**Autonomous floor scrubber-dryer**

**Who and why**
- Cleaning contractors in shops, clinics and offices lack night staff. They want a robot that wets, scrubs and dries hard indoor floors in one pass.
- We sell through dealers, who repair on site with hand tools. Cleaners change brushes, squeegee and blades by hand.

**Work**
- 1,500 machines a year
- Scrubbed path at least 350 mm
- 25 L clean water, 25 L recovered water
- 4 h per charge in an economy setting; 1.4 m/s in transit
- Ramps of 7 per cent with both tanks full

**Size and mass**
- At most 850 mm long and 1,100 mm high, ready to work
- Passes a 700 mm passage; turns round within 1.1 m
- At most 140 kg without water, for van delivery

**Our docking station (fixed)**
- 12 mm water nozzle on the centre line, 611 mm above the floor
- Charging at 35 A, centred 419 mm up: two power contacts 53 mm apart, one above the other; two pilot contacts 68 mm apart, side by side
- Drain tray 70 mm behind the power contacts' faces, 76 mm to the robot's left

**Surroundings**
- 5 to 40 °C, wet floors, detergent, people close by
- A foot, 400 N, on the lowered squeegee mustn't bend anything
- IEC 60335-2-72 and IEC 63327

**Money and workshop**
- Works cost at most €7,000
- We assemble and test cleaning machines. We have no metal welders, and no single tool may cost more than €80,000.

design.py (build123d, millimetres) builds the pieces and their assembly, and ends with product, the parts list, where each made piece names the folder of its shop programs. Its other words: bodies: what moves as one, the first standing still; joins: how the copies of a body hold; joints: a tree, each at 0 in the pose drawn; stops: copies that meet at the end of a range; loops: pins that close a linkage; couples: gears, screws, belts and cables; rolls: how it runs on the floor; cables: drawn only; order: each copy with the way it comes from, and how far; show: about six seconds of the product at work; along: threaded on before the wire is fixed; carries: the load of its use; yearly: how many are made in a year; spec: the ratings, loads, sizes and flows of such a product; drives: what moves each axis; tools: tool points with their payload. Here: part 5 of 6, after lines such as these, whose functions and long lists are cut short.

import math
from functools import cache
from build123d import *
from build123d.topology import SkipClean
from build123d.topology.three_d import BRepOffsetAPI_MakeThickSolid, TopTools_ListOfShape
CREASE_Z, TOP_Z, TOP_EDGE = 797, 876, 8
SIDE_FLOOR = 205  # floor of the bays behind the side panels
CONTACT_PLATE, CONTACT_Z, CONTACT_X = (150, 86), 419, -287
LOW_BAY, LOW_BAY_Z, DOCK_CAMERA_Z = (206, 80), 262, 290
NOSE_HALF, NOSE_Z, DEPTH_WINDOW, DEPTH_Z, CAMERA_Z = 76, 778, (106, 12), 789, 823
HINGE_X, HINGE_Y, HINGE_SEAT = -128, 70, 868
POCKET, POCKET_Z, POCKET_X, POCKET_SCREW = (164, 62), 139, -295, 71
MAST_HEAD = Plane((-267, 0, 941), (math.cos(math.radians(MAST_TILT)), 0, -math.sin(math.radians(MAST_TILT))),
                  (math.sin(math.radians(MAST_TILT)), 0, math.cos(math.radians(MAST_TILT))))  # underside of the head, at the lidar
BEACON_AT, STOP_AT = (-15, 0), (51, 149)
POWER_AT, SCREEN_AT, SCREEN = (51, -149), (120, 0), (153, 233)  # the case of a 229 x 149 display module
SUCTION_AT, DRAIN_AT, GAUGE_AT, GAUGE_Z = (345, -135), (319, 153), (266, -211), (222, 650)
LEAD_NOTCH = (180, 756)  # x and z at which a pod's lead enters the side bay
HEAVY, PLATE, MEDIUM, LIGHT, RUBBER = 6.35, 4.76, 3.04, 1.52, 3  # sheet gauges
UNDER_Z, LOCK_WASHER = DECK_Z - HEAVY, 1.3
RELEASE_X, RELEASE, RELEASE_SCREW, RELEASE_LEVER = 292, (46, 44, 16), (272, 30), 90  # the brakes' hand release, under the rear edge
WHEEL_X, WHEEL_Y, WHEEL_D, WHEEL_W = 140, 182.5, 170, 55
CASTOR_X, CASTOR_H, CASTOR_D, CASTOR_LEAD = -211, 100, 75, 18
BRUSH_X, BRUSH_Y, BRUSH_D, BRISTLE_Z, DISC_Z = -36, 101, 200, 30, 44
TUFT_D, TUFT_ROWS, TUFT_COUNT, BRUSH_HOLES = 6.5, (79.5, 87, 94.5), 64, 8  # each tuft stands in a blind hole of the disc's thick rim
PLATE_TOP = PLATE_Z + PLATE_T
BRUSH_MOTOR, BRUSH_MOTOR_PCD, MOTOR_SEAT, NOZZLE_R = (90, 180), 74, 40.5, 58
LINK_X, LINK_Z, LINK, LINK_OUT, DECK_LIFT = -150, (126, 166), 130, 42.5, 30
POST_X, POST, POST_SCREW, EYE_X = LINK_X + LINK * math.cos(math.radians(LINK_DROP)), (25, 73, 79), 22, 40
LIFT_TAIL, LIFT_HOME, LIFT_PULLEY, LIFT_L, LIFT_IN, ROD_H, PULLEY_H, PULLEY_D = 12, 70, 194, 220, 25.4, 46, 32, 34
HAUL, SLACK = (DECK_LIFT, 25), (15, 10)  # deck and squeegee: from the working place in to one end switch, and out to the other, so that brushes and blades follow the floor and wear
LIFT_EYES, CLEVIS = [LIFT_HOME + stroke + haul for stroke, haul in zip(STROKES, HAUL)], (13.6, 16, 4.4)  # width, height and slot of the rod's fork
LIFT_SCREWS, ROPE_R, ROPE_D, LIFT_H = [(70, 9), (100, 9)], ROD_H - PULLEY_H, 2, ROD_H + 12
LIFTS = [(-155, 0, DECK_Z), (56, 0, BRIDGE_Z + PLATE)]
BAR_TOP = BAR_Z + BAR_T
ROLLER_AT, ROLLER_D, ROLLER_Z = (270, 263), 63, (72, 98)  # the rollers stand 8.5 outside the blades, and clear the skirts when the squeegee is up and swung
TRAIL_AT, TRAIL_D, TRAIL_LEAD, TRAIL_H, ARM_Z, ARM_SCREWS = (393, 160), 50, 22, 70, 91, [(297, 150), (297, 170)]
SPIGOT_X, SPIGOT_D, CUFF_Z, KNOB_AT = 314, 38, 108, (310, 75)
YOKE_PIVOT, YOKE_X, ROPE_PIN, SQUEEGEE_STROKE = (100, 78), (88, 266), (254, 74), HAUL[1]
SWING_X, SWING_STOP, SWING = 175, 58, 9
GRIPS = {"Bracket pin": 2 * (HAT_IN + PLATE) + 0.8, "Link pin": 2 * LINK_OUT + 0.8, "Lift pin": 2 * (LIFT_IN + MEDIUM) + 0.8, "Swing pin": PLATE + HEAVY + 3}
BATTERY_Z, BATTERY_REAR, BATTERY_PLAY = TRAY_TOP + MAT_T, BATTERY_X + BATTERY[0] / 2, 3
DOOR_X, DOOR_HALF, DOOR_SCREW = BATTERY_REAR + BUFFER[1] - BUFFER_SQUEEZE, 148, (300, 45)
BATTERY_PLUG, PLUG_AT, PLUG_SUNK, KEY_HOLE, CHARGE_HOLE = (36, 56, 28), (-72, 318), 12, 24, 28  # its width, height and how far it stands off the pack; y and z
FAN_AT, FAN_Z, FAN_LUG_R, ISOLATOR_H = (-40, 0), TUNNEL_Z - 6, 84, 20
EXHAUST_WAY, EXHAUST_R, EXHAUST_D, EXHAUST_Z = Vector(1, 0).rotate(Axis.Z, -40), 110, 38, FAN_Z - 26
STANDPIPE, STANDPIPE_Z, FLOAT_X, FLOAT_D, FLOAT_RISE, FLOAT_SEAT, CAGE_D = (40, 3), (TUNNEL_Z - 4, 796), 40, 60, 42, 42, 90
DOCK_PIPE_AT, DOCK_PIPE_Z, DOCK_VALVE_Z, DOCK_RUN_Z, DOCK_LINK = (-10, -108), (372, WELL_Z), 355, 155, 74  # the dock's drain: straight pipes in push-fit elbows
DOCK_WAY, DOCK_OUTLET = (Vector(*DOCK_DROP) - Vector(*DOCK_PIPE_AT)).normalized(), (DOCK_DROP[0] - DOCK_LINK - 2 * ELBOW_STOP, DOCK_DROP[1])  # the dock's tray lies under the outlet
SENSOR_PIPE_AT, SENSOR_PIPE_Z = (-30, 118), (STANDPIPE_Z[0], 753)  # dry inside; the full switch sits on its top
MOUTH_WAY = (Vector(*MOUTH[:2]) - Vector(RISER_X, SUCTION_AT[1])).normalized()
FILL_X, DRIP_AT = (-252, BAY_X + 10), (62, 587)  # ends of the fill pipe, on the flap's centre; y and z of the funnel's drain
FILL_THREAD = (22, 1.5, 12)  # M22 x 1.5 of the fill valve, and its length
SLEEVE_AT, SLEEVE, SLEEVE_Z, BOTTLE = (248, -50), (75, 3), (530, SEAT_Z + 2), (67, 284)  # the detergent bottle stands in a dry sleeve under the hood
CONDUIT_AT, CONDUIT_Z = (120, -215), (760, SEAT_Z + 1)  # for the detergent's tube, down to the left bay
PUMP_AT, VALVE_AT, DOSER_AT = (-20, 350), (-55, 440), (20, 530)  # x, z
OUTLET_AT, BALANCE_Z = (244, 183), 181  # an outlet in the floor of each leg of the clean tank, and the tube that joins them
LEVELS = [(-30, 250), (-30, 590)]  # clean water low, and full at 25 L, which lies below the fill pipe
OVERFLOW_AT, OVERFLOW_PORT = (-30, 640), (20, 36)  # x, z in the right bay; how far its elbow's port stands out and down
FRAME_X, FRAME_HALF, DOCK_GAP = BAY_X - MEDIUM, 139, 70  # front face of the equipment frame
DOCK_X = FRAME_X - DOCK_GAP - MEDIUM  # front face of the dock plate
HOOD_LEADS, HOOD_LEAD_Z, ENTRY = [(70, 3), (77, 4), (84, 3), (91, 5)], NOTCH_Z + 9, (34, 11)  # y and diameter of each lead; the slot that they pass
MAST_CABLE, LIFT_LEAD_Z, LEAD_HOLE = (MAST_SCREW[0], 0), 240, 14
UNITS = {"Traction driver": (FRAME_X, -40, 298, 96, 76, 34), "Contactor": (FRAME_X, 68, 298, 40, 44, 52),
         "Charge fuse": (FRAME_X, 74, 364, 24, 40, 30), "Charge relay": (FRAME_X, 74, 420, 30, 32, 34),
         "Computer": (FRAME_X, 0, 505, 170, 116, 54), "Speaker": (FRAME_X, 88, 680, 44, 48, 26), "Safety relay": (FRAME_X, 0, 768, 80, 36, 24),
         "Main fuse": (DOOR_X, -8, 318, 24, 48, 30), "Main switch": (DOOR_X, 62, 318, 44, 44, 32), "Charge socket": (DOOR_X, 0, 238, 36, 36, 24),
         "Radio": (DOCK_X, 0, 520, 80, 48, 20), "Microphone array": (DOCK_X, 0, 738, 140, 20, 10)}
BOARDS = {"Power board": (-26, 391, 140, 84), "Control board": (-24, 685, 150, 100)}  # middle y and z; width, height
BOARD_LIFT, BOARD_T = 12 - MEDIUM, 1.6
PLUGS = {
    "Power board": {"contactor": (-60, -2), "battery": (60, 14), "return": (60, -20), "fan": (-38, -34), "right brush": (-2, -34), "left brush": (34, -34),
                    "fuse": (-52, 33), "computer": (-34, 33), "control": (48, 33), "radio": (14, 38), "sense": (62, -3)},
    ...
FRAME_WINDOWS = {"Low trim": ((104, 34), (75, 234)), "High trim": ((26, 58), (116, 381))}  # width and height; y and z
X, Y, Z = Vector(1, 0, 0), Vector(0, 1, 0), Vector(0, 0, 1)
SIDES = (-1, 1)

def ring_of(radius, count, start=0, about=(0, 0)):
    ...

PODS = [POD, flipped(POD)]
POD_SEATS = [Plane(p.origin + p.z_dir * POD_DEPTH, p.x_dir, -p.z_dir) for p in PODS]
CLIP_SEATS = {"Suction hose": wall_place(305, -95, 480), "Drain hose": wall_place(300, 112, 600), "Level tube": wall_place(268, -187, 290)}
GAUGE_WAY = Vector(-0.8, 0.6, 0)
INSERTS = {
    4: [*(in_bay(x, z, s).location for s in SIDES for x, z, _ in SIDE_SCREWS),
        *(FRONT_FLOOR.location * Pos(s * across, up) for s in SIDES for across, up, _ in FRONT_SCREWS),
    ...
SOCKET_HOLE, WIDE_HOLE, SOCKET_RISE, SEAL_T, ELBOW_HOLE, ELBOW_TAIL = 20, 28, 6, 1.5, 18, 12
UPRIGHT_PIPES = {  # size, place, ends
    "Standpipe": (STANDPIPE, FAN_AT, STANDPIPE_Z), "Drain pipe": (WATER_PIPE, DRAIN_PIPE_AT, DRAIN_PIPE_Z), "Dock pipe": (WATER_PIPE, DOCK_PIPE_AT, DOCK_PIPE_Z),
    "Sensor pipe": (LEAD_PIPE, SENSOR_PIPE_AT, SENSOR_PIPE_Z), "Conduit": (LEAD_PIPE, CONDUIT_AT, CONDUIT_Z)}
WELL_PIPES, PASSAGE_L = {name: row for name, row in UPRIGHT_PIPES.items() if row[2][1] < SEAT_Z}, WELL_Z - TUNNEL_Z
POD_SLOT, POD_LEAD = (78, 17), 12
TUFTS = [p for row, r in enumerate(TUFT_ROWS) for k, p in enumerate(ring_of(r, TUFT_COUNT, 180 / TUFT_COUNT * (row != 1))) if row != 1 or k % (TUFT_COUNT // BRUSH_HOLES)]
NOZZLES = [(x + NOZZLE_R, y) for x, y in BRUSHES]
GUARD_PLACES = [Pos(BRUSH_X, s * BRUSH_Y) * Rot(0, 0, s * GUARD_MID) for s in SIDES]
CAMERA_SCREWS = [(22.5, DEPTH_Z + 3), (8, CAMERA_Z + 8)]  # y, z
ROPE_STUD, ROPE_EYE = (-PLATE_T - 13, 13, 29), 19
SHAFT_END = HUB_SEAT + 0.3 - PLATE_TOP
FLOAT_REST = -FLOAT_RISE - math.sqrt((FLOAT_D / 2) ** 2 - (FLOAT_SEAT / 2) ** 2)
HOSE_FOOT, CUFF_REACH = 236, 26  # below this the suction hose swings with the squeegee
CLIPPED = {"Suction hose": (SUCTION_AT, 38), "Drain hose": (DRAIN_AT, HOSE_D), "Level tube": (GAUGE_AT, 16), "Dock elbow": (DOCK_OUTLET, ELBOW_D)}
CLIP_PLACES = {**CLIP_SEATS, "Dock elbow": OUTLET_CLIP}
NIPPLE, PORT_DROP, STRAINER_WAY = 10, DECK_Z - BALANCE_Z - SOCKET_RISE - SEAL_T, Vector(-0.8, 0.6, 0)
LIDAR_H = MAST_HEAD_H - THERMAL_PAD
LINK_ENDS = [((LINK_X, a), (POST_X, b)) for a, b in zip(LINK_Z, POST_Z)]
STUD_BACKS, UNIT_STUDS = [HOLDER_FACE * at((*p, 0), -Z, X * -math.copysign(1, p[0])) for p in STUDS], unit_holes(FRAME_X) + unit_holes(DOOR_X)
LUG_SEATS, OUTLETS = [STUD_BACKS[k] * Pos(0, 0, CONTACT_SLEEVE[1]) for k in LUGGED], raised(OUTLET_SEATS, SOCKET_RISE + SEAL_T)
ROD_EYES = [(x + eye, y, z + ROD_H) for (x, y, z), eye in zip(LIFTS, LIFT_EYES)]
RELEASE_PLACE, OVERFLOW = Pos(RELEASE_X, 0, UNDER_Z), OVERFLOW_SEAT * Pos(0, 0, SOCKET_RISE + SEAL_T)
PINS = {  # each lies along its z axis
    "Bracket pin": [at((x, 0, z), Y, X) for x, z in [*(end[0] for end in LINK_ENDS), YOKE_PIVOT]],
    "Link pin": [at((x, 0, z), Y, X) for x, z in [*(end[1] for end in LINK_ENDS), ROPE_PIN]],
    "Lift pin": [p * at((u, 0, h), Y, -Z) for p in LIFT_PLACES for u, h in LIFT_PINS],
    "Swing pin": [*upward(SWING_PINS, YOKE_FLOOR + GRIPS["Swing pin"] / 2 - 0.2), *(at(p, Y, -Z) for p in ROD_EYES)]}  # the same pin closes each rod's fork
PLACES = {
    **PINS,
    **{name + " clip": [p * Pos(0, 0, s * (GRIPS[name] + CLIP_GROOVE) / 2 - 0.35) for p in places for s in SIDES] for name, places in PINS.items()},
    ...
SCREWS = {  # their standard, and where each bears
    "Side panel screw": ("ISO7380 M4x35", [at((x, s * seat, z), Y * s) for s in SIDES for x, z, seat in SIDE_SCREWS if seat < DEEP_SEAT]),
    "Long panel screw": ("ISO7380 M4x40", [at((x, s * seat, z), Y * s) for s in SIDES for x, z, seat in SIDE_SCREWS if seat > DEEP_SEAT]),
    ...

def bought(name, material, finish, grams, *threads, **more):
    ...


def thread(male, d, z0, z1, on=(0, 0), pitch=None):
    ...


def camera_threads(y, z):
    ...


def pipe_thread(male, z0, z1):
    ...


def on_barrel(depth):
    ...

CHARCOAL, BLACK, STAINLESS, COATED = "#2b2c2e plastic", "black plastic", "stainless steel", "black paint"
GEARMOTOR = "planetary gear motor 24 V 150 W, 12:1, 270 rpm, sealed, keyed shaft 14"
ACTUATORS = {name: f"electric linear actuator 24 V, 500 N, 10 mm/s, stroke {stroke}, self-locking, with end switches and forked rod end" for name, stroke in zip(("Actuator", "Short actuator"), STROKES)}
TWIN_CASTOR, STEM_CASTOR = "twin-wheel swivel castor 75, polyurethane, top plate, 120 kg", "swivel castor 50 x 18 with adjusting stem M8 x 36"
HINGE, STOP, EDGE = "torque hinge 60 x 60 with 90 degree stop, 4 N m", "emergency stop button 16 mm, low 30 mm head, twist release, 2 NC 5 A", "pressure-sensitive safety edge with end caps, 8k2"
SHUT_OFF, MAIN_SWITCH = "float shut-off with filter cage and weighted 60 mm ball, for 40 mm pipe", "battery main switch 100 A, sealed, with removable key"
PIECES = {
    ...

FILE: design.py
    "Castor plate": bought(TWIN_CASTOR, "steel", "zinc steel", 260), "Castor fork": bought(TWIN_CASTOR, "steel", "zinc steel", 360), "Castor wheel": bought(TWIN_CASTOR, "polyurethane", "#e5301c plastic", 95),

    "Trail stem": bought(STEM_CASTOR, "steel", "zinc steel", 45, thread(True, 8, 0, 36)), "Trail fork": bought(STEM_CASTOR, "steel", "zinc steel", 60), "Trail wheel": bought(STEM_CASTOR, "rubber", "#55575a rubber", 32),
    "Roller": bought(f"wall roller {ROLLER_D} x 26, polyurethane, plain bore 8", "polyurethane", "light grey plastic", 78),
    "Brush motor": bought(GEARMOTOR, "steel", COATED, 4700, *(thread(False, 6, 0, 14, p) for p in ring_of(BRUSH_MOTOR_PCD / 2, 4, 45))),
    "Brush shaft": bought(GEARMOTOR, "steel", "steel", 110, thread(False, 6, SHAFT_END, SHAFT_END + 13)),
    "Bristles": bought(f"brush fill, {len(TUFTS)} stapled tufts of {TUFT_D} mm, nylon 0.4", "nylon bristle", "#26272a plastic", 160),
    **{name: bought(code, "aluminium", "aluminium", 480) for name, code in ACTUATORS.items()},
    **{name + " rod": bought(code, "stainless steel", "chrome", 90) for name, code in ACTUATORS.items()},
    "Fan": bought("bypass vacuum motor 24 V 280 W, 10 kPa, 145 mm", "steel", "zinc steel", 2100),
    "Silencer": bought("flock-lined silencer hose with elbow, for 38 mm", "rubber EPDM", "black rubber", 150),
    "Isolator": bought("rubber isolator 18 x 20, M6 stud and bush", "rubber NR", "black rubber", 16, thread(True, 6, 0, 12), thread(False, 6, -ISOLATOR_H, 10 - ISOLATOR_H)),
    "Float cage": bought(SHUT_OFF, "pp", "grey plastic", 100), "Float": bought(SHUT_OFF, "pp", "white plastic", 75),
    "Demister": bought("open-cell filter foam sleeve 90 x 6, 20 ppi", "foam", "blue foam", 6),
    "Inlet riser": bought("moulded gooseneck hose, bore 38", "rubber EPDM", "black rubber", 95),
    "Debris bag": bought("mesh debris bag with elastic neck, 72 x 170", "fabric", "white fabric", 20),
    "Suction hose": bought("ribbed suction hose 38 with elbow cuff", "rubber", "#1d1e20 rubber", 170),
    "Hose cuff": bought("elbow hose cuff, bore 38", "rubber", "#1d1e20 rubber", 35),
    "Drain hose": bought("ribbed drain hose 32 with stopper", "rubber", "#1d1e20 rubber", 390),
    "Dock elbow": bought("push-fit elbow 90 degrees for 25 mm pipe", "pp", "grey plastic", 35),
    "Drain valve": bought("motorised ball valve DN20, 24 V 5 W, self-closing, with push-fit sockets", "pp", "grey plastic", 380),
    "Level tube": bought("soft clear hose 16 x 12", "soft pvc", "clear", 48, flexible=True), "Level elbow": bought("weld-in elbow with 12 mm hose tail", "HDPE", CHARCOAL, 4),
    **{name + " clip": bought(f"stand-off hose clip {d}", "pa6", "grey plastic", 4, flexible=True) for name, (_, d) in CLIPPED.items()},
    "Solution pump": bought("diaphragm pump 24 V 12 W, 1 L/min", "pp", BLACK, 330),
    "Feed valve": bought("water solenoid valve 24 V 5 W with dosing port and two outlets", "pp", "white plastic", 110),
    "Fill valve": bought("screw-in non-return valve M22 x 1.5 with lip seal for a 12 mm nozzle", "acetal (POM)", "black plastic", 7, thread(True, FILL_THREAD[0], 0, -FILL_THREAD[2], pitch=FILL_THREAD[1])),
    "Dosing pump": bought("peristaltic pump 24 V 4 W", "pp", "blue plastic", 120),
    "Strainer": bought("water strainer G1/4 with shut-off tap, screw bowl and push-in ports", "pp", "grey plastic", 50, pipe_thread(True, 0, -NIPPLE)),
    "Balance elbow": bought("push-in elbow G1/4 for 12 mm tube", "pp", "grey plastic", 14, pipe_thread(True, 0, -NIPPLE)),
    "Detergent bottle": bought("detergent bottle 1 L with dip-tube cap, empty", "hdpe", "white plastic", 75),
    "Nozzle": bought("drip nozzle M8 with hose barb", "brass", "brass", 15, thread(True, 8, 0, -9)),
    "Level switch": bought("optical level switch 5 V, G1/4", "pc", BLACK, 8, pipe_thread(True, 0, -NIPPLE)),
    "Well switch": bought("optical level switch 5 V, push-in from the wet side", "pc", BLACK, 8),
    "Battery": bought("lithium iron phosphate battery 25.6 V 60 Ah with protection board, thermistor, sunk socket and two sunk handles, IP67", "steel", "dark blue paint", 15000),
    "Battery plug": bought("touch-safe battery plug 100 A with two signal pins", "pa6", "orange plastic", 90),
    "Main switch": bought(MAIN_SWITCH, "pa6", BLACK, 130), "Switch key": bought(MAIN_SWITCH, "pa6", "red plastic", 6),
    "Charge fuse": bought("fuse 50 A in its holder", "pa6", BLACK, 45),
    "Charge socket": bought("touch-safe charging socket 40 A with 50 A fuse and sealing cap", "pa6", BLACK, 70),
    "Charge relay": bought("power relay 70 A, normally open, coil 24 V", "pa6", BLACK, 45),
    "Safety relay": bought("two-channel safety relay 24 V 2 W for emergency stop and 8k2 edge, with feedback and timed muting inputs, three contacts 6 A", "pa6", "yellow plastic", 130),
    "Traction driver": bought("dual servo driver 24 V, 2 x 25 A, CAN, with brake outputs, safe torque off, and safe direction and speed", "aluminium", "aluminium", 450),
    "Contactor": bought("DC contactor 100 A, coil 24 V, with mirror contact", "pa6", BLACK, 330),
    "Main fuse": bought("fuse 80 A in its covered holder", "pa6", BLACK, 70),
    "Computer": bought("fanless computer 100 TOPS with inertial unit, 24 V 40 W", "aluminium", "dark grey paint", 1700),
    "Speaker": bought("loudspeaker 8 ohm 3 W in its case", "abs", BLACK, 80),
    "Radio": bought("Wi-Fi and LTE modem 5 V 3 W", "abs", BLACK, 90),
    "Microphone array": bought("microphone array, USB 5 V", "abs", BLACK, 30),
    "Lidar": bought("3D dome lidar, 96 beams, 12 V 8 W", "aluminium", "#303236 paint", 265, *(thread(False, 3, LIDAR_H, LIDAR_H - 7, (0, s * 14)) for s in SIDES)),
    "Depth camera": bought("stereo depth camera, USB 5 V 2 W", "aluminium", "#4a4c50 paint", 110, *camera_threads(*CAMERA_SCREWS[0])),
    "Front camera": bought("colour camera, USB 5 V 1 W", "aluminium", "#4a4c50 paint", 40, *camera_threads(*CAMERA_SCREWS[1])),
    "Pod camera": bought("time-of-flight camera, USB 5 V 2 W", "aluminium", "#0c0c0e paint", 85),
    "Dock camera": bought("barrel camera M16, USB 5 V 1 W", "aluminium", COATED, 35, on_barrel(12)),
    "Range sensor": bought("ultrasonic range sensor M16, 5 V", "abs", "white plastic", 20, on_barrel(30)),
    "Power button": bought("sealed push button 16 mm, momentary, 3 A", "stainless steel", STAINLESS, 18, on_barrel(24)),
    "Stop button": bought(STOP, "pa6", "chrome", 12, on_barrel(12)), "Stop button head": bought(STOP, "pa6", "red plastic", 6),
    "Beacon": bought("LED beacon 50 mm, amber, 24 V 2 W", "pc", "#f2a30f plastic", 45, on_barrel(14)),
    "Screen": bought("touch screen 10.1 inch, 12 V 6 W", "glass", "#0c0c0e plastic", 560),
    "Light": bought("LED module, blue, 24 V 0.5 W, potted", "pc", "#25c3f0 plastic", 2),
    "Safety edge": bought(EDGE, "rubber EPDM", "#1d1e20 rubber", 330), "Edge cap": bought(EDGE, "pa6", "grey plastic", 16)}


def of(name, *numbers):
    """Copies by their numbers, or all of a kind that has a list of places."""
    count = len(SCREWS[name][1] if name in SCREWS else PLACES.get(name, [0]))
    return [f"{name}-{k}" for k in numbers or range(1, count + 1)]


def one(*names, k=1):
    return [f"{name}-{k}" for name in names]


def joined(how, copies, *hosts):
    """Joins each copy to a host; several hosts share the copies evenly."""
    return [[copy, hosts[k * len(hosts) // len(copies)], how] for k, copy in enumerate(copies)]


FRAME_STUDS, DOOR_STUDS = ([k for k, stud in enumerate(UNIT_STUDS, 1) if stud[0] == x] for x in (FRAME_X, DOOR_X))
HANDS = (("left", 1, -1), ("right", 2, 1))  # name, copy number, side
LINK_NAMES = ["lower left link", "upper left link", "lower right link", "upper right link"]
BODIES = {
    "frame": one("Chassis"),
    "hood": [*one("Hood", "Beacon", "Stop button", "Power button", "Screen"), *of("Moving leaf", 1, 2), *of("Hood screw"), *of("Hinge nut"), *of("Panel nut", 1, 2, 3)],
    "stop button": one("Stop button head"), "float": one("Float"), "castor": one("Castor fork"), "main switch": one("Switch key"), "brake lever": one("Brake lever"),
    "deck": [*one("Deck plate", "Deck post", "Rope stud", "Rope nut", "Rope lock nut"), *(c for name in ("Nozzle", "Splash guard", "Brush motor", "Link pin") for c in of(name, 1, 2)), *of("Link pin clip", 1, 2, 3, 4),
             *of("Guard washer"), *of("Guard screw"), *of("Motor screw"), *of("Post screw")],
    **{name: [*of("Deck link", k + 1), *of("Link bush", 2 * k + 1, 2 * k + 2)] for k, name in enumerate(LINK_NAMES)},
    "deck rod": [*one("Actuator rod"), *of("Swing pin", 3), *of("Swing pin clip", 5, 6)], "squeegee rod": [*one("Short actuator rod"), *of("Swing pin", 4), *of("Swing pin clip", 7, 8)],
    "deck pulley": of("Pulley", 1), "squeegee pulley": of("Pulley", 2), "rope eye": of("Rope eye", 1), "deck rod eye": of("Rope eye", 2), "squeegee rod eye": of("Rope eye", 3),
    "yoke": [*one("Yoke", "Slide washer"), *of("Yoke bush"), *of("Link pin", 3), *of("Link pin clip", 5, 6), *of("Swing pin", 1, 2), *of("Swing pin clip", 1, 2, 3, 4), *of("Swing washer")],
    "squeegee": [*one("Carrier", "Swing bush", "Squeegee bar", "Rear blade", "Rear band", "Front blade", "Front band", "Spigot", "Hose cuff"), *of("Band stud"), *of("Band peg"), *of("Band nut"), *of("Arm screw"),
                 *(c for name in ("Clamp knob", "Roller screw", "Castor arm", "Trail stem", "Height nut", "Height knob") for c in of(name, 1, 2))],
    **{f"{hand} {body}": copies for hand, k, _ in HANDS for body, copies in (
        ("wheel", one("Wheel rotor", "Tyre", k=k)), ("castor wheel", of("Castor wheel", k)), ("roller", of("Roller", k)), ("trail fork", of("Trail fork", k)), ("trail wheel", of("Trail wheel", k)),
        ("brush", [*one("Brush shaft", "Brush hub", "Hub washer", "Hub screw", "Brush disc", "Keeper", "Bristles", k=k), *(c for name in ("Magnet", "Keeper screw") for c in of(name, 3 * k - 2, 3 * k - 1, 3 * k))]))}}

PIPE_SEALS = ["Standpipe seal-1", *of("Pipe seal"), "Sensor pipe seal-1"]
DOCK_DRAIN = ["Drain valve-1", "Dock link-1", "Dock elbow-1", "Downpipe-1", "Dock elbow-2", "Dock link-2", "Dock elbow-3"]
# The rotational moulds take no inserts, so these are pressed hot into blind moulded pockets, whose melt fills the knurl
JOINS = [
    *joined("weld", [*one("Conduit", "Inlet pipe", "Fill pipe", "Bottle sleeve", "Filler neck", "Overflow socket"), *of("Socket"), *of("Level elbow")], "Tank body-1"),  # pipes and elbows by hot air, in the open; the rest by spinning
    *joined("press", PIPE_SEALS, "Tank body-1"), *joined("press", one(*WELL_PIPES), *PIPE_SEALS),
    *([a, b, "press"] for a, b in zip(DOCK_DRAIN, DOCK_DRAIN[1:])), ["Dock elbow-3", "Dock elbow clip-1", "clamp"],
    *joined("press", [c for d in INSERTS for c in of(f"Insert M{d}")], "Tank body-1"),
    *joined("press", of("Skirt insert"), "Left skirt-1", "Right skirt-1"), *joined("press", of("Bumper insert"), "Bumper-1"),
    *joined("press", [c for name in ("Board standoff", "Pillar stud", "Cowl stud", "Lead entry", *FRAME_WINDOWS) for c in of(name)] + of("Unit stud", *FRAME_STUDS), "Front frame-1"),
    *joined("press", of("Unit stud", *DOOR_STUDS), "Battery door-1"), *joined("press", of("Bracket stud") + of("Clinch nut"), "Hinge bracket-1"),
    *joined("press", of("Level elbow"), "Level tube-1"), *joined("clamp", of("Ear clamp"), "Level tube-1"), *joined("clamp", of("Hose clamp"), "Drain hose-1"),
    *joined("press", of("Lead bush"), "Front frame-1", "Front frame-1", "Mast plate-1"),
    *joined("press", of("Harness bush"), "Chassis-1"),
    *joined("press", of("Contact stud"), *of("Long contact"), *of("Short contact")),
    *joined("press", of("Link bush"), *of("Deck link")), *joined("press", of("Yoke bush"), "Yoke-1"),
    *joined("press", of("Bristles", 1, 2), *of("Brush disc", 1, 2)),
    *joined("glue", of("Magnet"), *of("Brush hub", 1, 2)), *joined("magnet", of("Magnet"), *of("Keeper", 1, 2)),
    *joined("glue", of("Side lens", 1, 2), "Left panel-1", "Right panel-1"), *joined("glue", one("Left lens", "Right lens"), "Cowl-1"),
    *joined("glue", of("Light"), *of("Side lens", 1, 2), "Left lens-1", "Right lens-1"), *joined("glue", of("Pod cover", 1, 2), *of("Pod camera", 1, 2)),
    *([name + "-1", name + " clip-1", "clamp"] for name in CLIP_SEATS), *joined("glue", of("Battery pad", 1, 2, 3), "Battery cover-1"),
    *([a + "-1", b + "-1", how] for a, b, how in (
        ("Swing bush", "Carrier", "press"), ("Spigot", "Squeegee bar", "press"), ("Hose cuff", "Spigot", "press"), ("Suction hose", "Inlet pipe", "press"), ("Inlet riser", "Inlet pipe", "press"),
        ("Drain hose", "Drain pipe", "press"), ("Cage seal", "Standpipe", "press"), ("Float cage", "Cage seal", "press"), ("Silencer", "Fan", "press"), ("Debris bag", "Inlet riser", "press"), ("Fan gasket", "Fan", "glue"),
        ("Sleeve floor", "Bottle sleeve", "weld"), ("Detergent bottle", "Sleeve floor", "rests"), ("Switch seal", "Sensor pipe", "press"), ("Well switch", "Switch seal", "press"),
        ("Fill seal", "Funnel", "press"), ("Drain valve", "Dock pipe", "press"), ("Demister", "Float cage", "press"), ("Battery plug", "Battery", "press"),
        ("Cowl gasket", "Front frame", "glue"), ("Shelf seal", "Front frame", "glue"), ("Crest cord", "Front frame", "glue"),
        ("Neck cover", "Mast", "glue"), ("Flap", "Funnel", "glue"), ("Screen", "Hood", "glue"), ("Battery mat", "Battery tray", "glue"), ("Cover gasket", "Tank cover", "glue"), ("Cover gasket", "Tank body", "rests")))]


def joint(name, on, point, axis, span=None, kind="hinge", moves=None, **more):
    return {"name": name, "type": kind, "on": on, "moves": moves or name, "at": list(point), "axis": list(axis), **({"range": list(span)} if span else {}), **more}


def link_end(k, end):
    x, z = LINK_ENDS[k % 2][end]
    return x, (k // 2 * 2 - 1) * (LINK_OUT - PLATE / 2), z


RAISE = (0, -1, 0)  # about this axis, what trails behind a pivot goes up
JOINTS = [
    joint("hood", "frame", (HINGE_X, 0, HINGE_SEAT + 8), RAISE, (0, 90), holds_by=["Fixed leaf-1", "Moving leaf-1"]),
    joint("stop button", "hood", (*STOP_AT, TOP_Z), -Z, (0, 3), "slide", holds_by=["Stop button-1", "Stop button head-1"]),
    joint("main switch", "frame", UNITS["Main switch"][:3], X, (0, 90), holds_by=["Main switch-1", "Switch key-1"]),
    joint("brake lever", "frame", (RELEASE_X, 0, UNDER_Z - RELEASE[2]), -Z, (0, 60), holds_by=["Brake release-1", "Brake lever-1"]),
    joint("float", "frame", (FLOAT_X, 0, STANDPIPE_Z[1] + FLOAT_REST), Z, (0, FLOAT_RISE), "slide", holds_by="load"),
    joint("castor", "frame", (CASTOR_X, 0, CASTOR_H - 12), Z),
    *(joint(name, "frame", link_end(k, 0), RAISE) for k, name in enumerate(LINK_NAMES)),
    joint("deck", LINK_NAMES[0], link_end(0, 1), RAISE),
    *(j for name, (x, y, z), slack, stroke in zip(("deck", "squeegee"), LIFTS, SLACK, HAUL) for j in (
        joint(f"{name} lift", "frame", (x + 80, y, z + ROD_H), -X, (-slack, stroke), "slide", f"{name} rod"), joint(f"{name} pulley", "frame", (x + LIFT_PULLEY, y, z + PULLEY_H), Y))),
    joint("yoke", "frame", (YOKE_PIVOT[0], 0, YOKE_PIVOT[1]), RAISE),
    joint("rope eye", "yoke", (ROPE_PIN[0], 0, ROPE_PIN[1]), Y, slack=True),
    *(joint(f"{name} rod eye", f"{name} rod", point, Y, slack=True) for name, point in zip(("deck", "squeegee"), ROD_EYES)),
    joint("swing", "yoke", (SWING_X, 0, BAR_TOP + HEAVY / 2), Z, (-SWING, SWING), moves="squeegee", holds_by="load"),  # as far as wheels and skirts allow; its drag centres it
    *(j for hand, _, s in HANDS for j in (
        joint(f"{hand} wheel", "frame", (WHEEL_X, s * WHEEL_Y, WHEEL_D / 2), RAISE),
        joint(f"{hand} castor wheel", "castor", (CASTOR_X - CASTOR_LEAD, s * 14, CASTOR_D / 2), RAISE),
        joint(f"{hand} brush", "deck", (BRUSH_X, s * BRUSH_Y, PLATE_TOP), Z * s),
        joint(f"{hand} roller", "squeegee", (ROLLER_AT[0], s * ROLLER_AT[1], ROLLER_Z[0]), Z),
        joint(f"{hand} trail fork", "squeegee", (TRAIL_AT[0], s * TRAIL_AT[1], TRAIL_H - 6), Z),
        joint(f"{hand} trail wheel", f"{hand} trail fork", (TRAIL_AT[0] + TRAIL_LEAD, s * TRAIL_AT[1], TRAIL_D / 2), RAISE)))]


def put(copies, way=Z, travel=60, **more):
    return {"put": [copies] if isinstance(copies, str) else list(copies), "from": [round(v, 5) + 0 for v in way], "travel": travel, **more}


def led(copies, *path):
    """Copies that reach their place in several straight moves, listed from that place outward."""
    return {"put": [copies] if isinstance(copies, str) else list(copies), "path": [[round(v, 3) + 0 for v in move] for move in path]}


def group(name, first, *steps):
    return {"group": name, "steps": [{"put": [first] if isinstance(first, str) else first}, *steps]}


def axial(name, *numbers, places=None, travel=None, way=1):
    """Steps that bring screws, nuts or inserts along their own axes; those that lie parallel share a step."""
    places = places or (SCREWS[name][1] if name in SCREWS else PLACES[name])
    travel = travel or (float(SCREWS[name][0].split("x")[-1]) + 12 if name in SCREWS else 25)
    ways = {}
    for k in numbers or range(1, len(places) + 1):
        ways.setdefault(tuple(round(v, 5) + 0 for v in Plane(places[k - 1]).z_dir * way), []).append(f"{name}-{k}")
    return [put(copies, direction, travel) for direction, copies in ways.items()]


def pinned(name, k, way=1):
    """A pivot pin and its two clips."""
    place = Plane(PINS[name][k - 1])
    return [put(of(name, k), place.z_dir * way, GRIPS[name] + 12), put(of(name + " clip", 2 * k - 1, 2 * k), -place.x_dir, 14)]


def lift_steps(name, k):
    unit = list(ACTUATORS)[k - 1]
    return [put(of("Lift channel", k), Z, 110), *axial(f"{name} lift screw"),
            group(f"actuator {k}", one(unit, unit + " rod"), put(of("Rope eye", k + 1), X, 20), *pinned("Swing pin", k + 2)), put(f"@actuator {k}", Z, 110),
            *pinned("Lift pin", 3 * k - 2), put(of("Pulley", k)), *pinned("Lift pin", 3 * k - 1), *pinned("Lift pin", 3 * k)]


def brush_steps(k):
    thirds = (3 * k - 2, 3 * k - 1, 3 * k)
    return [group(f"hub {k}", f"Brush hub-{k}", put(of("Magnet", *thirds), -Z, 10)), put(f"@hub {k}", -Z, 30), put(of("Hub washer", k), -Z, 10), *axial("Hub screw", k)]


def wrapped(*copies):
    """Hoses and bands, which are bent or opened to go on."""
    return [{"put": [copy], "in_place": "opened" if "clamp" in copy else "threaded"} for copy in copies]


def side_steps(hand, k, s):
    name = hand.capitalize()
    return [group(f"{hand} panel", f"{name} panel-1", put(of("Side lens", k), Y * -s, 25), put(of("Light", k), Y * -s, 25)), put(f"@{hand} panel", Y * s, 90)]


ORDER = [
    {"put": one("Chassis")},
    *(step for hand, k, s in HANDS for step in (group(f"{hand} skirt", f"{hand.capitalize()} skirt-1", *axial("Skirt insert", 3 * k - 2, 3 * k - 1, 3 * k)), put(f"@{hand} skirt", Y * s))),
    *axial("Skirt screw"),
    *lift_steps("Deck", 1), put(one("Brake release", "Brake lever"), -Z, 30), *axial("Release screw"),
    *axial("Harness bush", 1, 2, 5, travel=12), put("Battery tray-1"), put("Battery mat-1", Z, 140),
    group("battery cover", "Battery cover-1", put(of("Battery pad", 1, 2, 3), -X, 40)), put("@battery cover", Z, 140), *axial("Battery screw"),
    # The axle with its lift and the squeegee's yoke, then the wheels
    group("axle", "Axle bridge-1", put("Yoke fork-1", -Z), *axial("Fork screw"), *axial("Fork nut"), *lift_steps("Squeegee", 2),
          group("yoke", "Yoke-1", *axial("Yoke bush", travel=10), put("Slide washer-1", Z, 45), group("carrier", "Carrier-1", put("Swing bush-1", -Z, 10)), put("@carrier", Z, 45),
                put(of("Swing washer"), Z, 35), *pinned("Swing pin", 1, -1), *pinned("Swing pin", 2, -1), put("Rope eye-1", Z, 30), *pinned("Link pin", 3)),
          put("@yoke", -Z), *pinned("Bracket pin", 3)),
    put("@axle", -Z, 160), *axial("Lock washer", 5, 6, 7, 8), *axial("Bridge screw"),
    *(step for _, k, _ in HANDS for step in (
        put(of("Axle clamp", 2 * k - 1), -Z), put([*one("Wheel stator", "Wheel rotor", "Tyre", k=k), *of("Wheel bearing", 2 * k - 1, 2 * k)], -Z, 130), put(of("Axle clamp", 2 * k), -Z))),
    *axial("Axle bolt"), *axial("Axle nut", travel=15),
    # The brush deck, its links and the castor
    group("deck", "Deck plate-1", put("Deck post-1"), *axial("Post screw"), put(of("Nozzle", 1, 2), Z, 30),
          group("rope end", "Rope stud-1", put("Rope nut-1", -Z, 35)), put("@rope end", Z, 35), put("Rope lock nut-1", -Z, 20),
          *(step for k in range(1, 5) for step in (group(f"link {k}", f"Deck link-{k}", *axial("Link bush", 2 * k - 1, 2 * k, travel=10)), put(f"@link {k}", Y * (1 if k > 2 else -1), 20))),
          *pinned("Link pin", 1), *pinned("Link pin", 2),
          *(put(one("Brush motor", "Brush shaft", k=k), Z, 50) for k in (1, 2)), *axial("Motor screw"), *brush_steps(1), *brush_steps(2),
          *(put(of("Splash guard", k), Plane(GUARD_PLACES[k - 1]).x_dir) for k in (1, 2)), *axial("Guard washer", travel=10), *axial("Guard screw")),
    put("@deck", -Z, 240),
    put("Castor bracket-1", -X, 160), *axial("Lock washer", 1, 2, 3, 4), *axial("Bracket screw"), *pinned("Bracket pin", 1), *pinned("Bracket pin", 2),
    put([*one("Castor plate", "Castor fork"), *of("Castor wheel")], -Z), *axial("Castor screw"), *axial("Castor nut", travel=15),
    # The tank body, fitted out and leak tested aside
    group("body", "Tank body-1", *(step for d in INSERTS for step in axial(f"Insert M{d}")),
          put(PIPE_SEALS, -Z, 45), *(put(name + "-1", -Z if name in WELL_PIPES else Z, top - foot + 20) for name, (_, _, (foot, top)) in UPRIGHT_PIPES.items()), put("Inlet pipe-1", X, 180), put("Fill pipe-1", -X, 30),
          put("Overflow socket-1", Y, 15), put("Overflow seal-1", Y, 10), put("Overflow-1", Y, 25),
          group("sleeve", "Bottle sleeve-1", put("Sleeve floor-1", -Z, 20)), put("@sleeve", Z, 320), put("Filler neck-1", Z, 20), put("Filler cap-1", Z, 20), put("Fill valve-1", -X, 40),
          *axial("Socket", travel=15), *axial("Socket seal", travel=10), *axial("Level switch"), put("Switch seal-1", Z, 15), put("Well switch-1", Z, 25),
          put(of("Isolator", 1, 2, 3), -Z, 20), group("fan", "Fan-1", put("Fan gasket-1", Z, 15), put("Silencer-1", EXHAUST_WAY, 25)), put("@fan", -Z, 240), *axial("Fan screw"),
          group("dock drain", "Drain valve-1", put("Dock link-1", DOCK_WAY, 35), put("Dock elbow-1", DOCK_WAY, 35), put("Downpipe-1", -Z, 35)), put("@dock drain", -Z, 220),
          put("Cage seal-1", Z, 70), group("cage", one("Float cage", "Float"), put("Demister-1", -Z, 100)), put("@cage", Z, 140),
          group("riser", "Inlet riser-1", put("Debris bag-1", MOUTH_WAY, 30)), led("@riser", X * -22, Z * 230),
          put(one("Solution pump", "Feed valve", "Dosing pump"), -Y, 80), *axial("Bay screw"), put(of("Level elbow"), -GAUGE_WAY, 40), *wrapped("Level tube-1", *of("Ear clamp"))),
    put("@body", Z, 260), *axial("Body washer", travel=32), *axial("Body bolt"), put(one("Strainer", "Balance elbow"), -Z, 15),
    put("Suction hose-1", X, 30), *wrapped("Drain hose-1"), {"put": of("Hose clamp"), "along": "Drain hose-1"},
    group("dock outlet", "Dock elbow-2", put("Dock link-2", -X, 35), put("Dock elbow-3", -X, 35)), put("@dock outlet", -Z, 30),
    *(put(name + " clip-1", seat.z_dir) for name, seat in CLIP_PLACES.items()), *axial("Clip screw"),
    put("Battery-1", X, 280), put("Battery plug-1", X, 30),
    group("door", "Battery door-1", put(of("Unit stud", *DOOR_STUDS), X, 20), put(one("Main fuse", "Main switch", "Charge socket"), -X, 30), *axial("Unit nut", *DOOR_STUDS, travel=40),
          *axial("Buffer"), *axial("Buffer screw")),
    put("@door", X, 80), *axial("Door screw"), put("Switch key-1", X, 20),
    *(put(of("Pod camera", k), POD_SEATS[k - 1].z_dir) for k in (1, 2)), *axial("Pod screw"), *(put(of("Pod cover", k), POD_SEATS[k - 1].z_dir) for k in (1, 2)),
    # The front frame with electronics and mast, then the dock plate
    group("front", "Front frame-1", put(of("Board standoff") + of("Pillar stud") + of("Cowl stud") + of("Unit stud", *FRAME_STUDS), X, 20), put(of("Pillar", *range(1, 7)), -X, 20),
          group("hinge bracket", "Hinge bracket-1", *axial("Clinch nut", travel=10), put(of("Bracket stud"), X, 20)), put("@hinge bracket", X, 20), *axial("Bracket nut"),
          *axial("Lead bush", 1, 2, travel=10), put("Lead entry-1", -X, 10), put("Cowl gasket-1", -X, 12), put("Shelf seal-1", -Z, 12), put("Crest cord-1", X, 12),
          *(step for name in FRAME_WINDOWS for step in axial(name, travel=10)),
          put(one(*BOARDS, *(name for name in UNITS if UNITS[name][0] == FRAME_X)), -X, 80), *axial("Board screw"), *axial("Unit nut", *FRAME_STUDS, travel=70),
          group("mast", "Mast-1", put("Lidar-1", -MAST_HEAD.z_dir, 50), put("Neck cover-1", -X, 20)), put("@mast"), group("mast plate", "Mast plate-1", *axial("Lead bush", 3, travel=10)), put("@mast plate", Z, 130),
          *axial("Mast screw"), *axial("Mast nut", travel=15),
          put("Thermal pad-1", MAST_HEAD.z_dir, 20), put("Mast cap-1", MAST_HEAD.z_dir, 20), *axial("Cap screw")),
    put("@front", -X, 140), *axial("Frame bush", travel=10), *axial("Frame screw"), *axial("Foot screw"), *axial("Harness bush", 3, 4, travel=12),
    group("dock", "Dock plate-1", put("Dock camera-1", -X, 30), *axial("Panel nut", 4),
          put(one("Depth camera", "Front camera", "Radio", "Microphone array", "Funnel", "Bay liner"), -X, 70), *axial("Camera screw"), put("Fill seal-1", -X, 50),
          group("contacts", "Contact holder-1", *(step for k, copy in enumerate(of("Long contact") + of("Short contact")) for step in (
              group(f"contact {k + 1}", copy, put(of("Contact stud", 2 * k + 1, 2 * k + 2), -X, 20)), put(f"@contact {k + 1}", -X, 20))),
              *(step for name in ("Contact sleeve", "Charge lug", "Lug washer", "Contact nut") for step in axial(name, travel=60))),
          put("@contacts", -X, 30), *axial("Dock unit screw"), put("Flap-1", -X, 20)),
    put("@dock", -X, 80), *axial("Pillar screw"),
    group("cowl", "Cowl-1", put(one("Left lens", "Right lens"), X, 100), put(of("Light", 3, 4), X, 100)), put("@cowl", -X, 160), *axial("Cowl nut", travel=12),
    # Tank cover, hood, bumper and panels
    group("cover", "Tank cover-1", put("Cover gasket-1", -Z, 20)), put("@cover", Z, 80), put("Detergent bottle-1", Z, 320),
    group("hood", "Hood-1", put(one("Screen", "Beacon", "Power button"), Z, 40), put(one("Stop button", "Stop button head"), Z, 40), *axial("Panel nut", 1, 2, 3, travel=35),
          *(put(one("Fixed leaf", "Moving leaf", k=k), Z, 30) for k in (1, 2)), *axial("Hood screw"), *axial("Hinge nut")),
    put("@hood", Z, 80), *axial("Hinge screw"),
    group("bumper", "Bumper-1", *axial("Bumper insert"), put("Bezel-1", -X, 30), *axial("Bezel screw"), put("Range sensor-1", -X, 50), *axial("Panel nut", 5),
          put(["Safety edge-1", *of("Edge cap", 1, 2)], -Z, 30), *axial("Edge screw")),
    put("@bumper", -X, 140), *axial("Bumper washer", travel=45), *axial("Bumper screw"),
    put("Front panel-1", -X, 120), *axial("Front panel screw"),
    *(step for hand in HANDS for step in side_steps(*hand)), *axial("Side panel screw"), *axial("Long panel screw"),
    # Brushes and squeegee, as the user fits them
    *(step for k in (1, 2) for step in (
        group(f"brush {k}", f"Brush disc-{k}", put(of("Keeper", k), Z, 25), *axial("Keeper screw", 3 * k - 2, 3 * k - 1, 3 * k), put(of("Bristles", k), -Z, 20)), put(f"@brush {k}", -Z, 30))),
    group("squeegee", "Squeegee bar-1", put("Spigot-1", Z, 30), put("Rear blade-1", X, 30), put("Rear band-1", X, 30), put("Front blade-1", -X, 30), put("Front band-1", -X, 30),
          *axial("Band stud"), *axial("Band peg"), *axial("Band nut"),
          put(of("Castor arm", 1, 2)), *axial("Arm screw"),
          *(step for k in (1, 2) for step in (group(f"trail {k}", one("Trail stem", "Trail fork", "Trail wheel", k=k), put(of("Height nut", k), Z, 30)), put(f"@trail {k}", -Z, 30))),
          put(of("Height knob", 1, 2), Z, 25), put(of("Roller", 1, 2), Z, 30), put(of("Roller screw", 1, 2), Z, 60)),
    put("@squeegee", X, 200), put(of("Clamp knob", 1, 2), Z, 25), put("Hose cuff-1", Z, 30)]


def cable(d, finish, *points):
    """A cable or hose along straight runs, with bends of four diameters where there is room. A point on a moving body names it."""
    bodies, spots = [p[3] if len(p) > 3 else "frame" for p in points], [Vector(*p[:3]) for p in points]
    runs = [b - a for a, b in zip(spots, spots[1:])]
    ways = [run.normalized() for run in runs]
    room = [run.length * (0.95 if k in (0, len(runs) - 1) else 0.48) for k, run in enumerate(runs)]
    through = [(bodies[0], spots[0], ways[0])]
    for k, (a, b) in enumerate(zip(ways, ways[1:]), 1):
        cut = min(4 * d * math.tan(math.radians(a.get_angle(b)) / 2), room[k - 1], room[k])
        through += [(bodies[k], spots[k] - a * cut, a), (bodies[k], spots[k] + b * cut, b)] if cut > 1 else [(bodies[k], spots[k], a)]
    through.append((bodies[-1], spots[-1], ways[-1]))
    return {"d": d, "finish": finish, "through": [[body, [round(v, 2) for v in spot], [round(v, 3) + 0 for v in way]] for body, spot, way in through]}


def plugged(board, name, x, aside=0):
    """From a plug on a board forward to the depth x."""
    u, v = PLUGS[board][name]
    y, z = BOARDS[board][0] - u + aside, BOARDS[board][1] + v
    return [(FRAME_X - BOARD_LIFT - BOARD_T, y, z), (x, y, z)]


def laned(name, x, y, z=320):
    """From a plug of the control board sideways to a lane beside the units, and along it to the height z."""
    start = plugged("Control board", name, x)
    return [*start, (x, y, start[0][2]), (x, y, z)]


def side_bay(name, side, x, y, arch_x, *rest):
    """Down a lane, through the frame's low window and the arch into a side bay."""
    window = side * (y - 15 + (x + 198) / 2)
    return [*laned(name, x, side * y), (x, window, 232), (arch_x, window, 228), (arch_x, side * 219, 222), *rest]


def to_hood(start, k, *rest):
    """Through the frame's sealed entry and under the end of the hinge bracket, then in a loop along the hinges' axis to the hood."""
    y, x, z = HOOD_LEADS[k][0], -100 + 7 * k, HOOD_LEAD_Z
    return [*start, (start[-1][0], y, 812), (start[-1][0], y, z), (x - 18, y, z), (x, 30, z), (x, -20, z + 4), (x, -70 - 7 * k, 853, "hood"), *((*p, "hood") for p in rest)]


def to_pod(side):
    """From under the computer by the arch into a side bay, and out at its panel's corner behind the pod."""
    pod, (x, z) = PODS[(side + 1) // 2], LEAD_NOTCH
    lead = [tuple(pod.from_local_coords((0, -side * v, POD_LEAD + 1))) for v in (16, 25)]
    return [(-186, side * 70, 447), (-186, side * 70, 440), (-216, side * 108, 440), (-218, side * 100, 300), (-216, side * 100, 224), (-146, side * 112, 224), (-108, side * 150, 224), (-108, side * 212, 230), (-108, side * 212, 260),
            (-144, side * 212, 300), (-144, side * 212, 690), (x - 44, side * 212, 700), (x - 30, side * 212, z), (x, side * 214, z), (x, side * 239, z), *lead[::-1]]


def to_wheel(side, *start):
    return [*start, (-125, side * 122, 232), (-125, side * 122, 170), (-70, side * 182, 180), (20, side * 182, 183), (72, side * 134, 184), (70, side * 76, 182), (70, side * 76, WHEEL_D / 2),
            (WHEEL_X, side * 70, WHEEL_D / 2), (WHEEL_X, side * (WHEEL_Y - 78), WHEEL_D / 2)]


def to_nozzle(side, *start):
    x, y = NOZZLES[1]
    return [*start, (-120, side * 133, 145), (-60, side * 166, 125), (x, side * 166, 140, "deck"), (x, side * y, 140, "deck"), (x, side * y, PLATE_TOP + 20, "deck")]


def to_brush(side, name):
    y, z = side * BRUSH_Y, PLATE_TOP + BRUSH_MOTOR[1] - 24
    return [*plugged("Power board", name, -208), (-208, side * 42, 240), (-146, side * 42, 240), (-142, y, z, "deck"), (BRUSH_X - 52, y, z, "deck")]


def rope(k, body, end):
    x, _, z = LIFTS[k]
    name, drop = ("deck rod", "squeegee rod")[k], x + LIFT_PULLEY + ROPE_R
    return {"d": ROPE_D, "finish": STAINLESS, "through": [[name, [x + LIFT_EYES[k] + ROPE_EYE, 0, z + ROD_H], list(X)], ["frame", [x + LIFT_PULLEY, 0, z + ROD_H], list(X)],
                                                     ["frame", [drop, 0, z + PULLEY_H], list(-Z)], [body, list(end), list(-Z)]]}


def to_brake(side):
    """From the hand release over the balance tube to the hollow axle of a hub motor."""
    z = WHEEL_D / 2
    return [(RELEASE_X + 12 - RELEASE[0], side * 12, 192), (222, side * 12, 192), (222, side * 76, 180), (196, side * 76, z), (WHEEL_X + 7, side * 76, z), (WHEEL_X + 7, side * (WHEEL_Y - 78), z)]


def face_of(name, across=0, up=0, deep=0.5):
    """A place on a cased unit, in parts of its half width, half height and depth."""
    x, y, z, w, h, d = UNITS[name]
    return x - deep * d, y + across * w / 2, z + up * h / 2


def along_pack(side, z, x):
    """From behind the pack along its side, and through the frame's high window to the depth x."""
    return [(PLUG_X, side * 143, z), (-120, side * 143, z), (-146, side * 116, z), (x, side * 116, z)]


def lug(k):
    return [tuple((LUG_SEATS[k] * Pos(u, 0, w)).position) for u, w in ((20, 3.3), (44, 3.3), (44, 50))]


def light(k):
    return tuple((PLACES["Light"][k] * Pos(0, 0, -3)).position)


RED, SHEATH, DATA, WATER = "red rubber", "black rubber", "grey rubber", "white plastic"
STUD_X, PLUG_X, PLUG_TOP = CONTACT_X - MEDIUM + 12, BATTERY_REAR + 16, PLUG_AT[1] + BATTERY_PLUG[1] / 2
LIDAR_PLUG = tuple(MAST_HEAD.from_local_coords((22, 0, 25)))

# Rails
#   Battery    25.6 V 60 Ah behind its protection board, plug, 80 A fuse and key switch; with the key out, nothing is live beyond the door
#   Charging   35 A from the long contacts through the charge relay and a 50 A fuse; the dock feeds the relay's coil through the short contacts, so all four are dead away from it
#              a hand charger plugs into the fused socket on the battery door, ahead of the key switch
#   Motor rail 25.6 V 75 A peak, behind the contactor, whose coil hangs on the safe rail
#              traction driver 2 x 25 A: each wheel's cable holds its phases, encoder and brake; power board: brushes 2 x 7 A, fan 11 A, a fuse, MOSFET and shunt each
#              the controller sets their speeds, and stops a brush that draws over 9 A for a second, long before its 15 A fuse melts
#   Logic rail 25.6 V 8 A, fused and switched on the power board: the power button turns it on, and the controller holds it until it has shut the computer down
#              computer 1.6 A; control board 5 A, with a 2 A fuse for safety relay, drain valve, beacon and lights, 0.3 A each (low-side switches, their gates driven at 5 V)
#   Safe rails three from the logic rail, each through a fuse of its own on the control board, a 10 A plug and a 6 A contact of the safety relay; no rail is tied to the chassis
#              lifts 2 x 1 A (H-bridges, limited to 1.5 A), fuse 3.5 A; pump 0.5 A, doser and feed valve 0.3 A each, fuse 2 A; contactor coil 0.3 A, fuse 1 A
#              the relay watches both channels of the stop button, the safety edge, the hand release and the contactor's mirror contact, and also takes the traction driver's torque off
#              near an obstacle the robot slows to 0.2 m/s, and near people to 0.05 m/s, from which it is to stop in 8 mm; after a touch the controller asks the relay to mute the edge for 5 s,
#              in which the relay holds the driver to reverse at 0.1 m/s; the stop button is never muted, and the hand release frees the brakes without power
#   5 V, 1 A   from a converter on each board: modem 0.6 A, gate buffer and current amplifiers; controller, CAN, level switches and range sensor
#   12 V, 5 V  from the computer's ports: lidar and screen 1.2 A; cameras and microphones 2 A; it also drives the loudspeaker
CABLES = [
    cable(8, RED, (PLUG_X, PLUG_AT[0] + 10, PLUG_TOP), (PLUG_X, PLUG_AT[0] + 10, 374), (DOOR_X - 15, UNITS["Main fuse"][1], 374), face_of("Main fuse", 0, 1)),
    cable(8, RED, face_of("Main fuse", 0, -1), (DOOR_X - 15, UNITS["Main fuse"][1], 264), (DOOR_X - 16, UNITS["Main switch"][1], 264), face_of("Main switch", 0, -1)),
    cable(8, RED, face_of("Main switch", 0, 1), (DOOR_X - 16, UNITS["Main switch"][1], 372), *along_pack(1, 372, -206), (-206, UNITS["Contactor"][1], 372), (-206, UNITS["Contactor"][1], 319.5)),  # to the contactor
    cable(8, SHEATH, (PLUG_X, PLUG_AT[0] - 4, PLUG_TOP), (PLUG_X, PLUG_AT[0] - 4, 372), *along_pack(-1, 372, -202)[:1], (80, -143, 372), (60, -143, 386), *along_pack(-1, 386, -202)[1:], *plugged("Power board", "battery", -202)[::-1]),
    cable(3, RED, *plugged("Power board", "fuse", -208), (-208, 62, 340), (-208, 62, 319)),  # feeds the logic rail
    # Charging
    cable(6, RED, face_of("Charge socket", -0.4, 1), (DOOR_X - 12, UNITS["Main fuse"][1], 280), face_of("Main fuse", 0, -1, 0.3)),
    cable(6, SHEATH, face_of("Charge socket", -1, 0.5), (DOOR_X - 12, -60, 250), (PLUG_X, PLUG_AT[0], 270), (PLUG_X, PLUG_AT[0], PLUG_TOP - BATTERY_PLUG[1])),
    cable(6, RED, *lug(0), (-216, 74, 420), face_of("Charge relay", 0, 0, 1)), cable(6, RED, face_of("Charge relay", 0, -1), face_of("Charge fuse", 0, 1, 17 / 30)),
    cable(6, RED, face_of("Charge fuse", 0, -1), face_of("Contactor", 0.1, 1, 15 / 52)),
    cable(6, SHEATH, *lug(1), (-212, -76, 410), (-190, -78, 405), (FRAME_X - BOARD_LIFT - BOARD_T, -82, 405)),
    *(cable(3, SHEATH, (STUD_X, s * 16, CONTACT_Z), (-226, s * 16, CONTACT_Z), (-208, 62, 431 + 2 * s), (-197, 66, 431 + 2 * s)) for s in SIDES),  # the relay's coil
    cable(6, RED, (-185, 48, 290), (-185, 8, 290)),  # contactor to traction driver
    cable(6, RED, *plugged("Power board", "contactor", -200), (-200, 30, 304), (-200, 49, 304)),
    cable(6, SHEATH, *plugged("Power board", "return", -196), (-196, -84, 336)),
    cable(7, SHEATH, *to_wheel(-1, (-184, -60, 260), (-184, -60, 232))),
    cable(7, SHEATH, *to_wheel(1, (-184, -10, 260), (-184, -10, 228), (-184, 70, 228))),
    cable(6, SHEATH, *to_brush(-1, "left brush")), cable(6, SHEATH, *to_brush(1, "right brush")),
    cable(6, SHEATH, *plugged("Power board", "fan", -222), (-222, 116, 359), (FAN_AT[0], 116, 359), (FAN_AT[0], 80, 350), (FAN_AT[0], 44, 350)),
    cable(4, SHEATH, *plugged("Power board", "computer", -190), (-190, 8, 447)),
    cable(5, SHEATH, *plugged("Control board", "supply", -224), (-224, -124, 580), (-224, -124, 424), *plugged("Power board", "control", -224)[::-1]),
    cable(4, DATA, *laned("sense", -224, 123, 450), (-224, 100, 396), *plugged("Power board", "sense", -224)[::-1]),
    # CAN to the battery's protection board, the traction driver and the computer
    cable(4, DATA, *plugged("Control board", "battery", -190), (-190, -122, 600), (-190, -122, 402), *along_pack(-1, 402, -150)[2:0:-1], (PLUG_X, -143, 402), (PLUG_X, -120, PLUG_AT[1]),
          (PLUG_X, PLUG_AT[0] - BATTERY_PLUG[0] / 2, PLUG_AT[1])),
    cable(4, DATA, *plugged("Control board", "traction", -214), (-214, -103, 600), (-190, -103, 560), (-186, -103, 310), (-186, -88, 310)),
    cable(4, DATA, *plugged("Control board", "computer", -192), (-192, 24, 563)),
    cable(3, SHEATH, *laned("contactor", -196, 104, 305), (-196, 88, 305)),
    cable(3, SHEATH, *plugged("Control board", "drain valve", -200), (-200, -60, 590), (-198, -104, 575), (-196, -106, 396), (-150, -108, 396), (-100, -108, 402), (-60, -144, 410), (30, -128, 400),
          (30, DOCK_PIPE_AT[1], DOCK_VALVE_Z + 20)),
    *(cable(3, SHEATH, *plugged("Control board", "pilot", -226, s), (-226, 26 + s * 2, 620), (-226, s * 16, 520), (-226, s * 16, CONTACT_Z), (STUD_X, s * 16, CONTACT_Z)) for s in SIDES),
    # Lifts, water and the sensors below
    cable(4, SHEATH, *laned("deck lift", -206, 123), (-206, 100, 262), (-200, 0, LIFT_LEAD_Z), (LIFTS[0][0] + 2, 0, LIFT_LEAD_Z)),
    cable(4, SHEATH, *laned("squeegee lift", -214, 131), (-214, 120, 242), (-132, 118, 242), (-132, 131, 184), (-100, 194, 186), (78, 194, 190), (78, 0, 190), (78, 0, LIFTS[1][2] + LIFT_H)),
    cable(4, SHEATH, *side_bay("pump", -1, -198, 131, -132, (-132, -226, PUMP_AT[1]), (PUMP_AT[0] - 52, -226, PUMP_AT[1]))),
    cable(3, SHEATH, *side_bay("feed valve", -1, -206, 131, -126, (-130, -238, VALVE_AT[1]), (VALVE_AT[0] - 13, -238, VALVE_AT[1]))),
    *(cable(3, SHEATH, *side_bay(name, -1, x, 123, arch, (arch, -232, z), (u, -232, z), (u, -SIDE_FLOOR - SOCKET_RISE - SEAL_T - 5, z)))
      for name, x, arch, (u, z) in zip(("low level", "full level"), (-198, -206), (-98, -120), LEVELS)),
    cable(3, SHEATH, *side_bay("left light", -1, -214, 131, -102, (-102, -226, 290), (70, -216, 290), (light(0)[0], -216, light(0)[2]), light(0))),
    cable(3, SHEATH, *side_bay("right light", 1, -206, 131, -102, (-102, 226, 240), (light(1)[0], 222, 240), (light(1)[0], 216, light(1)[2]), light(1))),
    cable(3, SHEATH, *side_bay("doser", -1, -214, 123, -134, (-136, -219, DOSER_AT[1]), (DOSER_AT[0] - 14, -219, DOSER_AT[1]))),
    cable(3, SHEATH, *laned("range", -222, 131), (-222, 60, 250), (-228, 0, 230), (-228, 0, POCKET_Z), (POCKET_X + 27.5, 0, POCKET_Z)),
    # The safety relay: its rails, its supply and signals, stop button, edge, contactor feedback, torque off and direction, and the brakes' hand release
    cable(7, SHEATH, *plugged("Control board", "rails", -208), (-208, -2, 758), face_of("Safety relay", -0.05, -0.55, 1)),
    cable(5, SHEATH, *plugged("Control board", "safety", -204), (-204, -14, 759), face_of("Safety relay", -0.35, -0.5, 1)),
    cable(4, SHEATH, *to_hood([face_of("Safety relay", 0.6, 1), (-175, 24, 796), (-196, 60, 800)], 1, (5, -77, 852), (5, STOP_AT[1], 852), (STOP_AT[0] - 8, STOP_AT[1], 852))),
    cable(3, SHEATH, face_of("Safety relay", 0.8, 0.5, 1), (-198, 32, 777), (-198, 131, 770), (-198, 131, 320), (-224, 114, 240), (-226, 114, 170), (-240, 110, 55), (-269, 110, 55)),
    cable(3, SHEATH, face_of("Safety relay", 0.8, 0, 1), (-194, 32, 768), (-190, 131, 764), (-190, 131, 292), face_of("Contactor", 1, -0.27)),
    cable(3, SHEATH, face_of("Safety relay", -0.8, 0, 1), (-194, -32, 768), (-190, -131, 766), (-190, -131, 290), face_of("Traction driver", -1, -0.2, 0.6)),
    cable(3, SHEATH, face_of("Safety relay", 0.8, -0.5, 1), (-202, 32, 759), (-202, 90, 774), (-184, 123, 774), (-184, 123, 300), (-184, 116, 246), (-128, 116, 246), (-128, 135, 190), (-100, 199, 192),
          (82, 199, 194), (82, 36, 194), (210, 36, 194), (232, 18, 194), (RELEASE_X + 12 - RELEASE[0], 18, 194)),
    *(cable(5, SHEATH, *to_brake(s)) for s in SIDES),
    # Lights, level switch and hood above
    *(cable(3, SHEATH, *plugged("Control board", name, -190), (-190, s * 92, 745), (-190, s * 92, 822), light(k)) for s, k, name in ((-1, 2, "left shoulder"), (1, 3, "right shoulder"))),
    cable(3, SHEATH, *plugged("Control board", "well level", -202), (-202, 100, 736), (-202, 104, 600), (-186, 104, 570), (-186, 106, 400), (-140, 112, 400), (*SENSOR_PIPE_AT, 400), (*SENSOR_PIPE_AT, SENSOR_PIPE_Z[1] - 12)),
    cable(3, SHEATH, *to_hood([*plugged("Control board", "beacon", -200), (-200, 40, 790)], 0, (BEACON_AT[0], -70, 851), (*BEACON_AT, 851), (*BEACON_AT, TOP_Z - 14))),
    cable(3, SHEATH, *to_hood([*plugged("Control board", "power", -193), (-193, 60, 742), (-193, 64, 804)], 2, (10, POWER_AT[1], 856), (POWER_AT[0] - 8, POWER_AT[1], 856))),
    # The computer's ports
    cable(5, DATA, *to_hood([(-196, 66, 563), (-196, 66, 590), (-210, 98, 640)], 3, (20, -91, 852), (SCREEN_AT[0] - 40, -60, 849), (SCREEN_AT[0] - 40, -60, TOP_Z - 16))),
    cable(5, DATA, (-190, 36, 563), (-190, 36, 590), (-222, 30, 630), (-222, 24, 835), (*MAST_CABLE, 858), (*MAST_CABLE, 951), LIDAR_PLUG),
    cable(4, DATA, (-190, -60, 563), (-190, -60, 590), (-216, -58, 630), (-216, -20, 750), (-214, 0, DEPTH_Z + 3), (DOCK_X, 0, DEPTH_Z + 3)),
    cable(4, DATA, (-182, 46, 563), (-182, 46, 595), (-214, 36, 630), (-208, 12, 770), (-206, 0, CAMERA_Z - 4), (DOCK_X, 0, CAMERA_Z - 4)),
    cable(3, DATA, *to_pod(-1)), cable(3, DATA, *to_pod(1)),
    cable(4, DATA, (DOCK_X + 11.5, 0, DOCK_CAMERA_Z), (-206, 0, DOCK_CAMERA_Z), (-214, -8, 340), (-214, -14, 410), (-196, -14, 447)),
    cable(3, DATA, (-248, 0, 496), (-248, 0, 482), (-217, 0, 482)),  # modem
    cable(3, SHEATH, *plugged("Power board", "radio", -222), (-222, -7, 452), (-222, -7, 480), (-248, -7, 480), (-248, -7, 496)),
    cable(4, DATA, (-241, 56, 728), (-241, 56, 700), (-224, 56, 670), (-224, 56, 620), (-196, 56, 590), (-196, 56, 563)),  # microphones
    cable(3, SHEATH, (-176, 92, 656), (-176, 92, 620), (-176, 80, 590), (-176, 80, 563)),  # loudspeaker
    # Solution: from the right leg to the left, then strainer, pump, valve and the two nozzles; detergent: bottle, doser, valve; the funnel's drain
    cable(12, WATER, *((OUTLET_AT[0], s * (OUTLET_AT[1] - 32), BALANCE_Z) for s in SIDES)),
    cable(6, WATER, tuple((OUTLETS[0] * Pos(STRAINER_WAY * 27 + Z * PORT_DROP)).position), (203, -214, BALANCE_Z), (203, -214, 262), (150, -227, PUMP_AT[1]), (PUMP_AT[0] + 66, -227, PUMP_AT[1])),
    cable(6, WATER, (PUMP_AT[0] + 32, -227, PUMP_AT[1] + 35), (PUMP_AT[0] + 32, -227, VALVE_AT[1]), (VALVE_AT[0] + 27, -217, VALVE_AT[1])),
    cable(6, WATER, *to_nozzle(-1, (VALVE_AT[0] - 21, -217, VALVE_AT[1] - 12), (-106, -217, VALVE_AT[1] - 12), (-106, -217, 224), (-118, -133, 224))),
    cable(6, WATER, *to_nozzle(1, (VALVE_AT[0] - 21, -217, VALVE_AT[1]), (-114, -217, VALVE_AT[1]), (-114, -217, 216), (-104, -140, 216), (-100, -140, 290), (-142, -100, 290), (-142, -40, 290), (-118, 133, 285))),
    cable(4, WATER, (*SLEEVE_AT, SLEEVE_Z[0] + BOTTLE[1] + 20), (*SLEEVE_AT, 850), (204, -104, 846), (186, -176, 840), (140, -204, 838), (*CONDUIT_AT, 832), (*CONDUIT_AT, 480),
          (DOSER_AT[0] + 12, -240, 472), (DOSER_AT[0] + 12, -240, DOSER_AT[1] - 30)),
    cable(4, WATER, (DOSER_AT[0] - 12, -240, DOSER_AT[1] - 30), (DOSER_AT[0] - 12, -240, 484), (-100, -224, 484), (-100, -217, VALVE_AT[1] + 12), (VALVE_AT[0] - 21, -217, VALVE_AT[1] + 12)),
    cable(8, WATER, (DOCK_X + 14, *DRIP_AT), (-196, *DRIP_AT), (-196, 104, 556), (-227, 94, 504), (-227, 100, 260), (-226, 104, 220), (-226, 104, 150)),
    cable(16, WATER, tuple((OVERFLOW * Pos(0, -OVERFLOW_PORT[1], OVERFLOW_PORT[0])).position), (OVERFLOW_AT[0], 232, 520), (170, 218, 400), (208, 213, 290), (208, 213, 165)),  # the overflow
    # The free end of the suction hose, and the wire ropes of the lifts
    {"d": 38, "finish": "#1d1e20 rubber", "through": [["frame", [*SUCTION_AT, HOSE_FOOT], list(-Z)], ["squeegee", [SPIGOT_X, -CUFF_REACH, CUFF_Z], list(Y)]]},
    rope(0, "deck", (EYE_X, 0, PLATE_TOP + ROPE_STUD[2])), rope(1, "yoke", (ROPE_PIN[0], 0, ROPE_PIN[1] + ROPE_EYE))]


WHEEL_SPEED = round(math.degrees(1400 / (WHEEL_D / 2)))  # 1.4 m/s
ECONOMY_WATTS = {"fan": 95, "brushes": 150, "wheels": 50, "computer and sensors": 64, "pumps, valves and lights": 21}
